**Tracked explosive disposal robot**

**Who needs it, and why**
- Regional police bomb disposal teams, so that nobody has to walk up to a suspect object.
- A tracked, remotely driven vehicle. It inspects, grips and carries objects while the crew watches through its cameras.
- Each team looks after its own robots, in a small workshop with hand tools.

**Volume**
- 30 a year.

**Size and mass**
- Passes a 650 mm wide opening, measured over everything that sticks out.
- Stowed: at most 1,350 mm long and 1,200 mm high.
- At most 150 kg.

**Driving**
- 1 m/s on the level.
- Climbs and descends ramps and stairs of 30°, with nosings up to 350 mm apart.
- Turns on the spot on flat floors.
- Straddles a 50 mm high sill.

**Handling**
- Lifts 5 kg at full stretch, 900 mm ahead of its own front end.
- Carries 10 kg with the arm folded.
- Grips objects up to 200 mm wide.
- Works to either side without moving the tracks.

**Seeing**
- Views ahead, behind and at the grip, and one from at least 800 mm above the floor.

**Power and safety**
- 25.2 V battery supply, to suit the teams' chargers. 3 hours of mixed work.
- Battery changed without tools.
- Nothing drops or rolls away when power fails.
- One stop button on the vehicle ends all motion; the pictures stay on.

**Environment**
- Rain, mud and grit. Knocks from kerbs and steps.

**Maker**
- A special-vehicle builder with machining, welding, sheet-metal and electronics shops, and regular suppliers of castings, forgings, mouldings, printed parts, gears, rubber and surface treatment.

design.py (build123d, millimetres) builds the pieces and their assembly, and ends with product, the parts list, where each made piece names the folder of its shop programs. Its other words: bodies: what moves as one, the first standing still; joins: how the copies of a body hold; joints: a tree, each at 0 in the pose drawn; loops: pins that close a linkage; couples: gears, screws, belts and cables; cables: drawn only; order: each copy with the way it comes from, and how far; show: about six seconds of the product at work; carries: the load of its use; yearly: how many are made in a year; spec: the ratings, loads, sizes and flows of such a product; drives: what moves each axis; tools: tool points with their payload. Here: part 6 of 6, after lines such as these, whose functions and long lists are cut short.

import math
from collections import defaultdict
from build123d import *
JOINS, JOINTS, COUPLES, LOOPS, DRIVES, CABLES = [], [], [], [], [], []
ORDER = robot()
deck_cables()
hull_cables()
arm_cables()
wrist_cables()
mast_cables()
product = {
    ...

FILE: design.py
    # Supply: the pack's 25.2 V comes through two single-pole sockets. The main fuse (150 A) is bolted from the plus socket's stud to the contactor (200 A); all heavy leads end in lugs on these M8 terminals.
    #   From the fuse, ahead of the contactor, 2.5 mm2 go to the power board's battery ways: 15 A for the charge socket, and 7.5 A for the precharge and the control board (3 A fuse, main switch).
    #   The stop button lies in the coil circuits of contactor and precharge relay; without the motor rail every brake closes and the mast's servos go dead, while video and radio stay on.
    #   To start, the control board reads the rail: if it is live, a contact has welded and no drive is enabled. It then fills the drives' capacitors through 4.7 ohm, and closes the contactor at 85%.
    # 24 V motor rail, 150 A with every drive at its peak, against the pack's 180 A:
    #   the track drive (2 x 16 mm2 from the studs) runs both traction motors, 25 A each (45 A peak, 3 x 6 mm2), with their brakes and encoders;
    #   the power board (2 x 6 mm2, 30 A, 56 A peak) has a blade fuse and a plug for each other way, and joins their CAN pairs;
    #   flipper, turret and shoulder motors take 5 A (9 A peak; 10 A ways, 2 x 1 mm2), with drive, brake and encoder built in; each flipper's home switch is plugged into its motor;
    #   the coiled trunk (20 A way, 2 x 2.5 mm2, with 12 V, CAN and a coax; 1.4 V lost at its peak of 19 A) feeds the elbow (9 A) at the splitter, and ends at the wrist's fuse block,
    #   which feeds the wrist pitch (6 A), the two driver boards and, through the second plug, the gripper camera, and terminates the CAN bus.
    # Braking: what a full pack won't take, the power board's chopper puts into the 1 ohm resistor from 30 V on. That is 900 W, against at most 824 W down 30 degrees at full speed, and holds the rail under 32 V.
    #   After 5 s of it the controller slows the descent to 0.27 m/s, which the resistor's lasting 200 W allow.
    # Driver boards (24 V, limited to 2.1 A, fused at 3 A): the upper box runs the roll motor and the lower one the grip motor, each with its brake and a current shunt.
    #   Each encoder has 5 V, and screened RS-422 pairs for clock and data in the motor's hybrid lead.
    # Three rails of 12 V, 2 A from the control board, whose 60 V converters stand behind a 53 V clamp: the radio (12 W, switched off on the tether), the four cameras (11 W),
    #   and the mast's two servos (RS-485, each limited to 1 A). The servos' converter alone is fed from behind the contactor, through a fused core of the supply lead between the boards,
    #   and starts once the contactor has closed. The mast's seven ways part at the terminal block in its head: four to the servos, three to the camera.
    # The board's video switch gives any of the four cameras to radio and tether; the tether has an RS-485 port of its own. 3.3 V on control and driver boards: logic and video.
    # Each lead between deck and hull has a plug or a lug, and slack that lets the deck rise 100 mm; clips on the side plates hold the motors' leads, and the gears are cased.
    "cables": CABLES,
    "order": ORDER,
    "show": [
        {"move": {"front flippers": 45, "rear flippers": 45, "left track": 180, "right track": 180}, "seconds": 0.7},
        {"move": {"front flippers": 0, "rear flippers": 0}, "seconds": 0.5},  # the controller unfolds the arm only when they lie flat
        {"move": {"pan": 160, "shoulder": 45, "elbow": -50, "wrist pitch": 60}, "seconds": 1.2},
        {"move": {"shoulder": 115, "elbow": -95, "wrist pitch": 160, "grip": 30, "tilt": -25}, "seconds": 1.3},
        {"move": {"grip": 4}, "seconds": 0.7},
        {"move": {"shoulder": 70, "elbow": -80, "wrist pitch": 140, "turret": 50, "wrist roll": 90, "tilt": 0}, "seconds": 1.5},
        {"move": {"left track": 0, "right track": 0, "turret": 0}, "seconds": 1},
    ],
    "spec": {"grams": 120000, "volts": 25.2, "run_hours": 3},
}
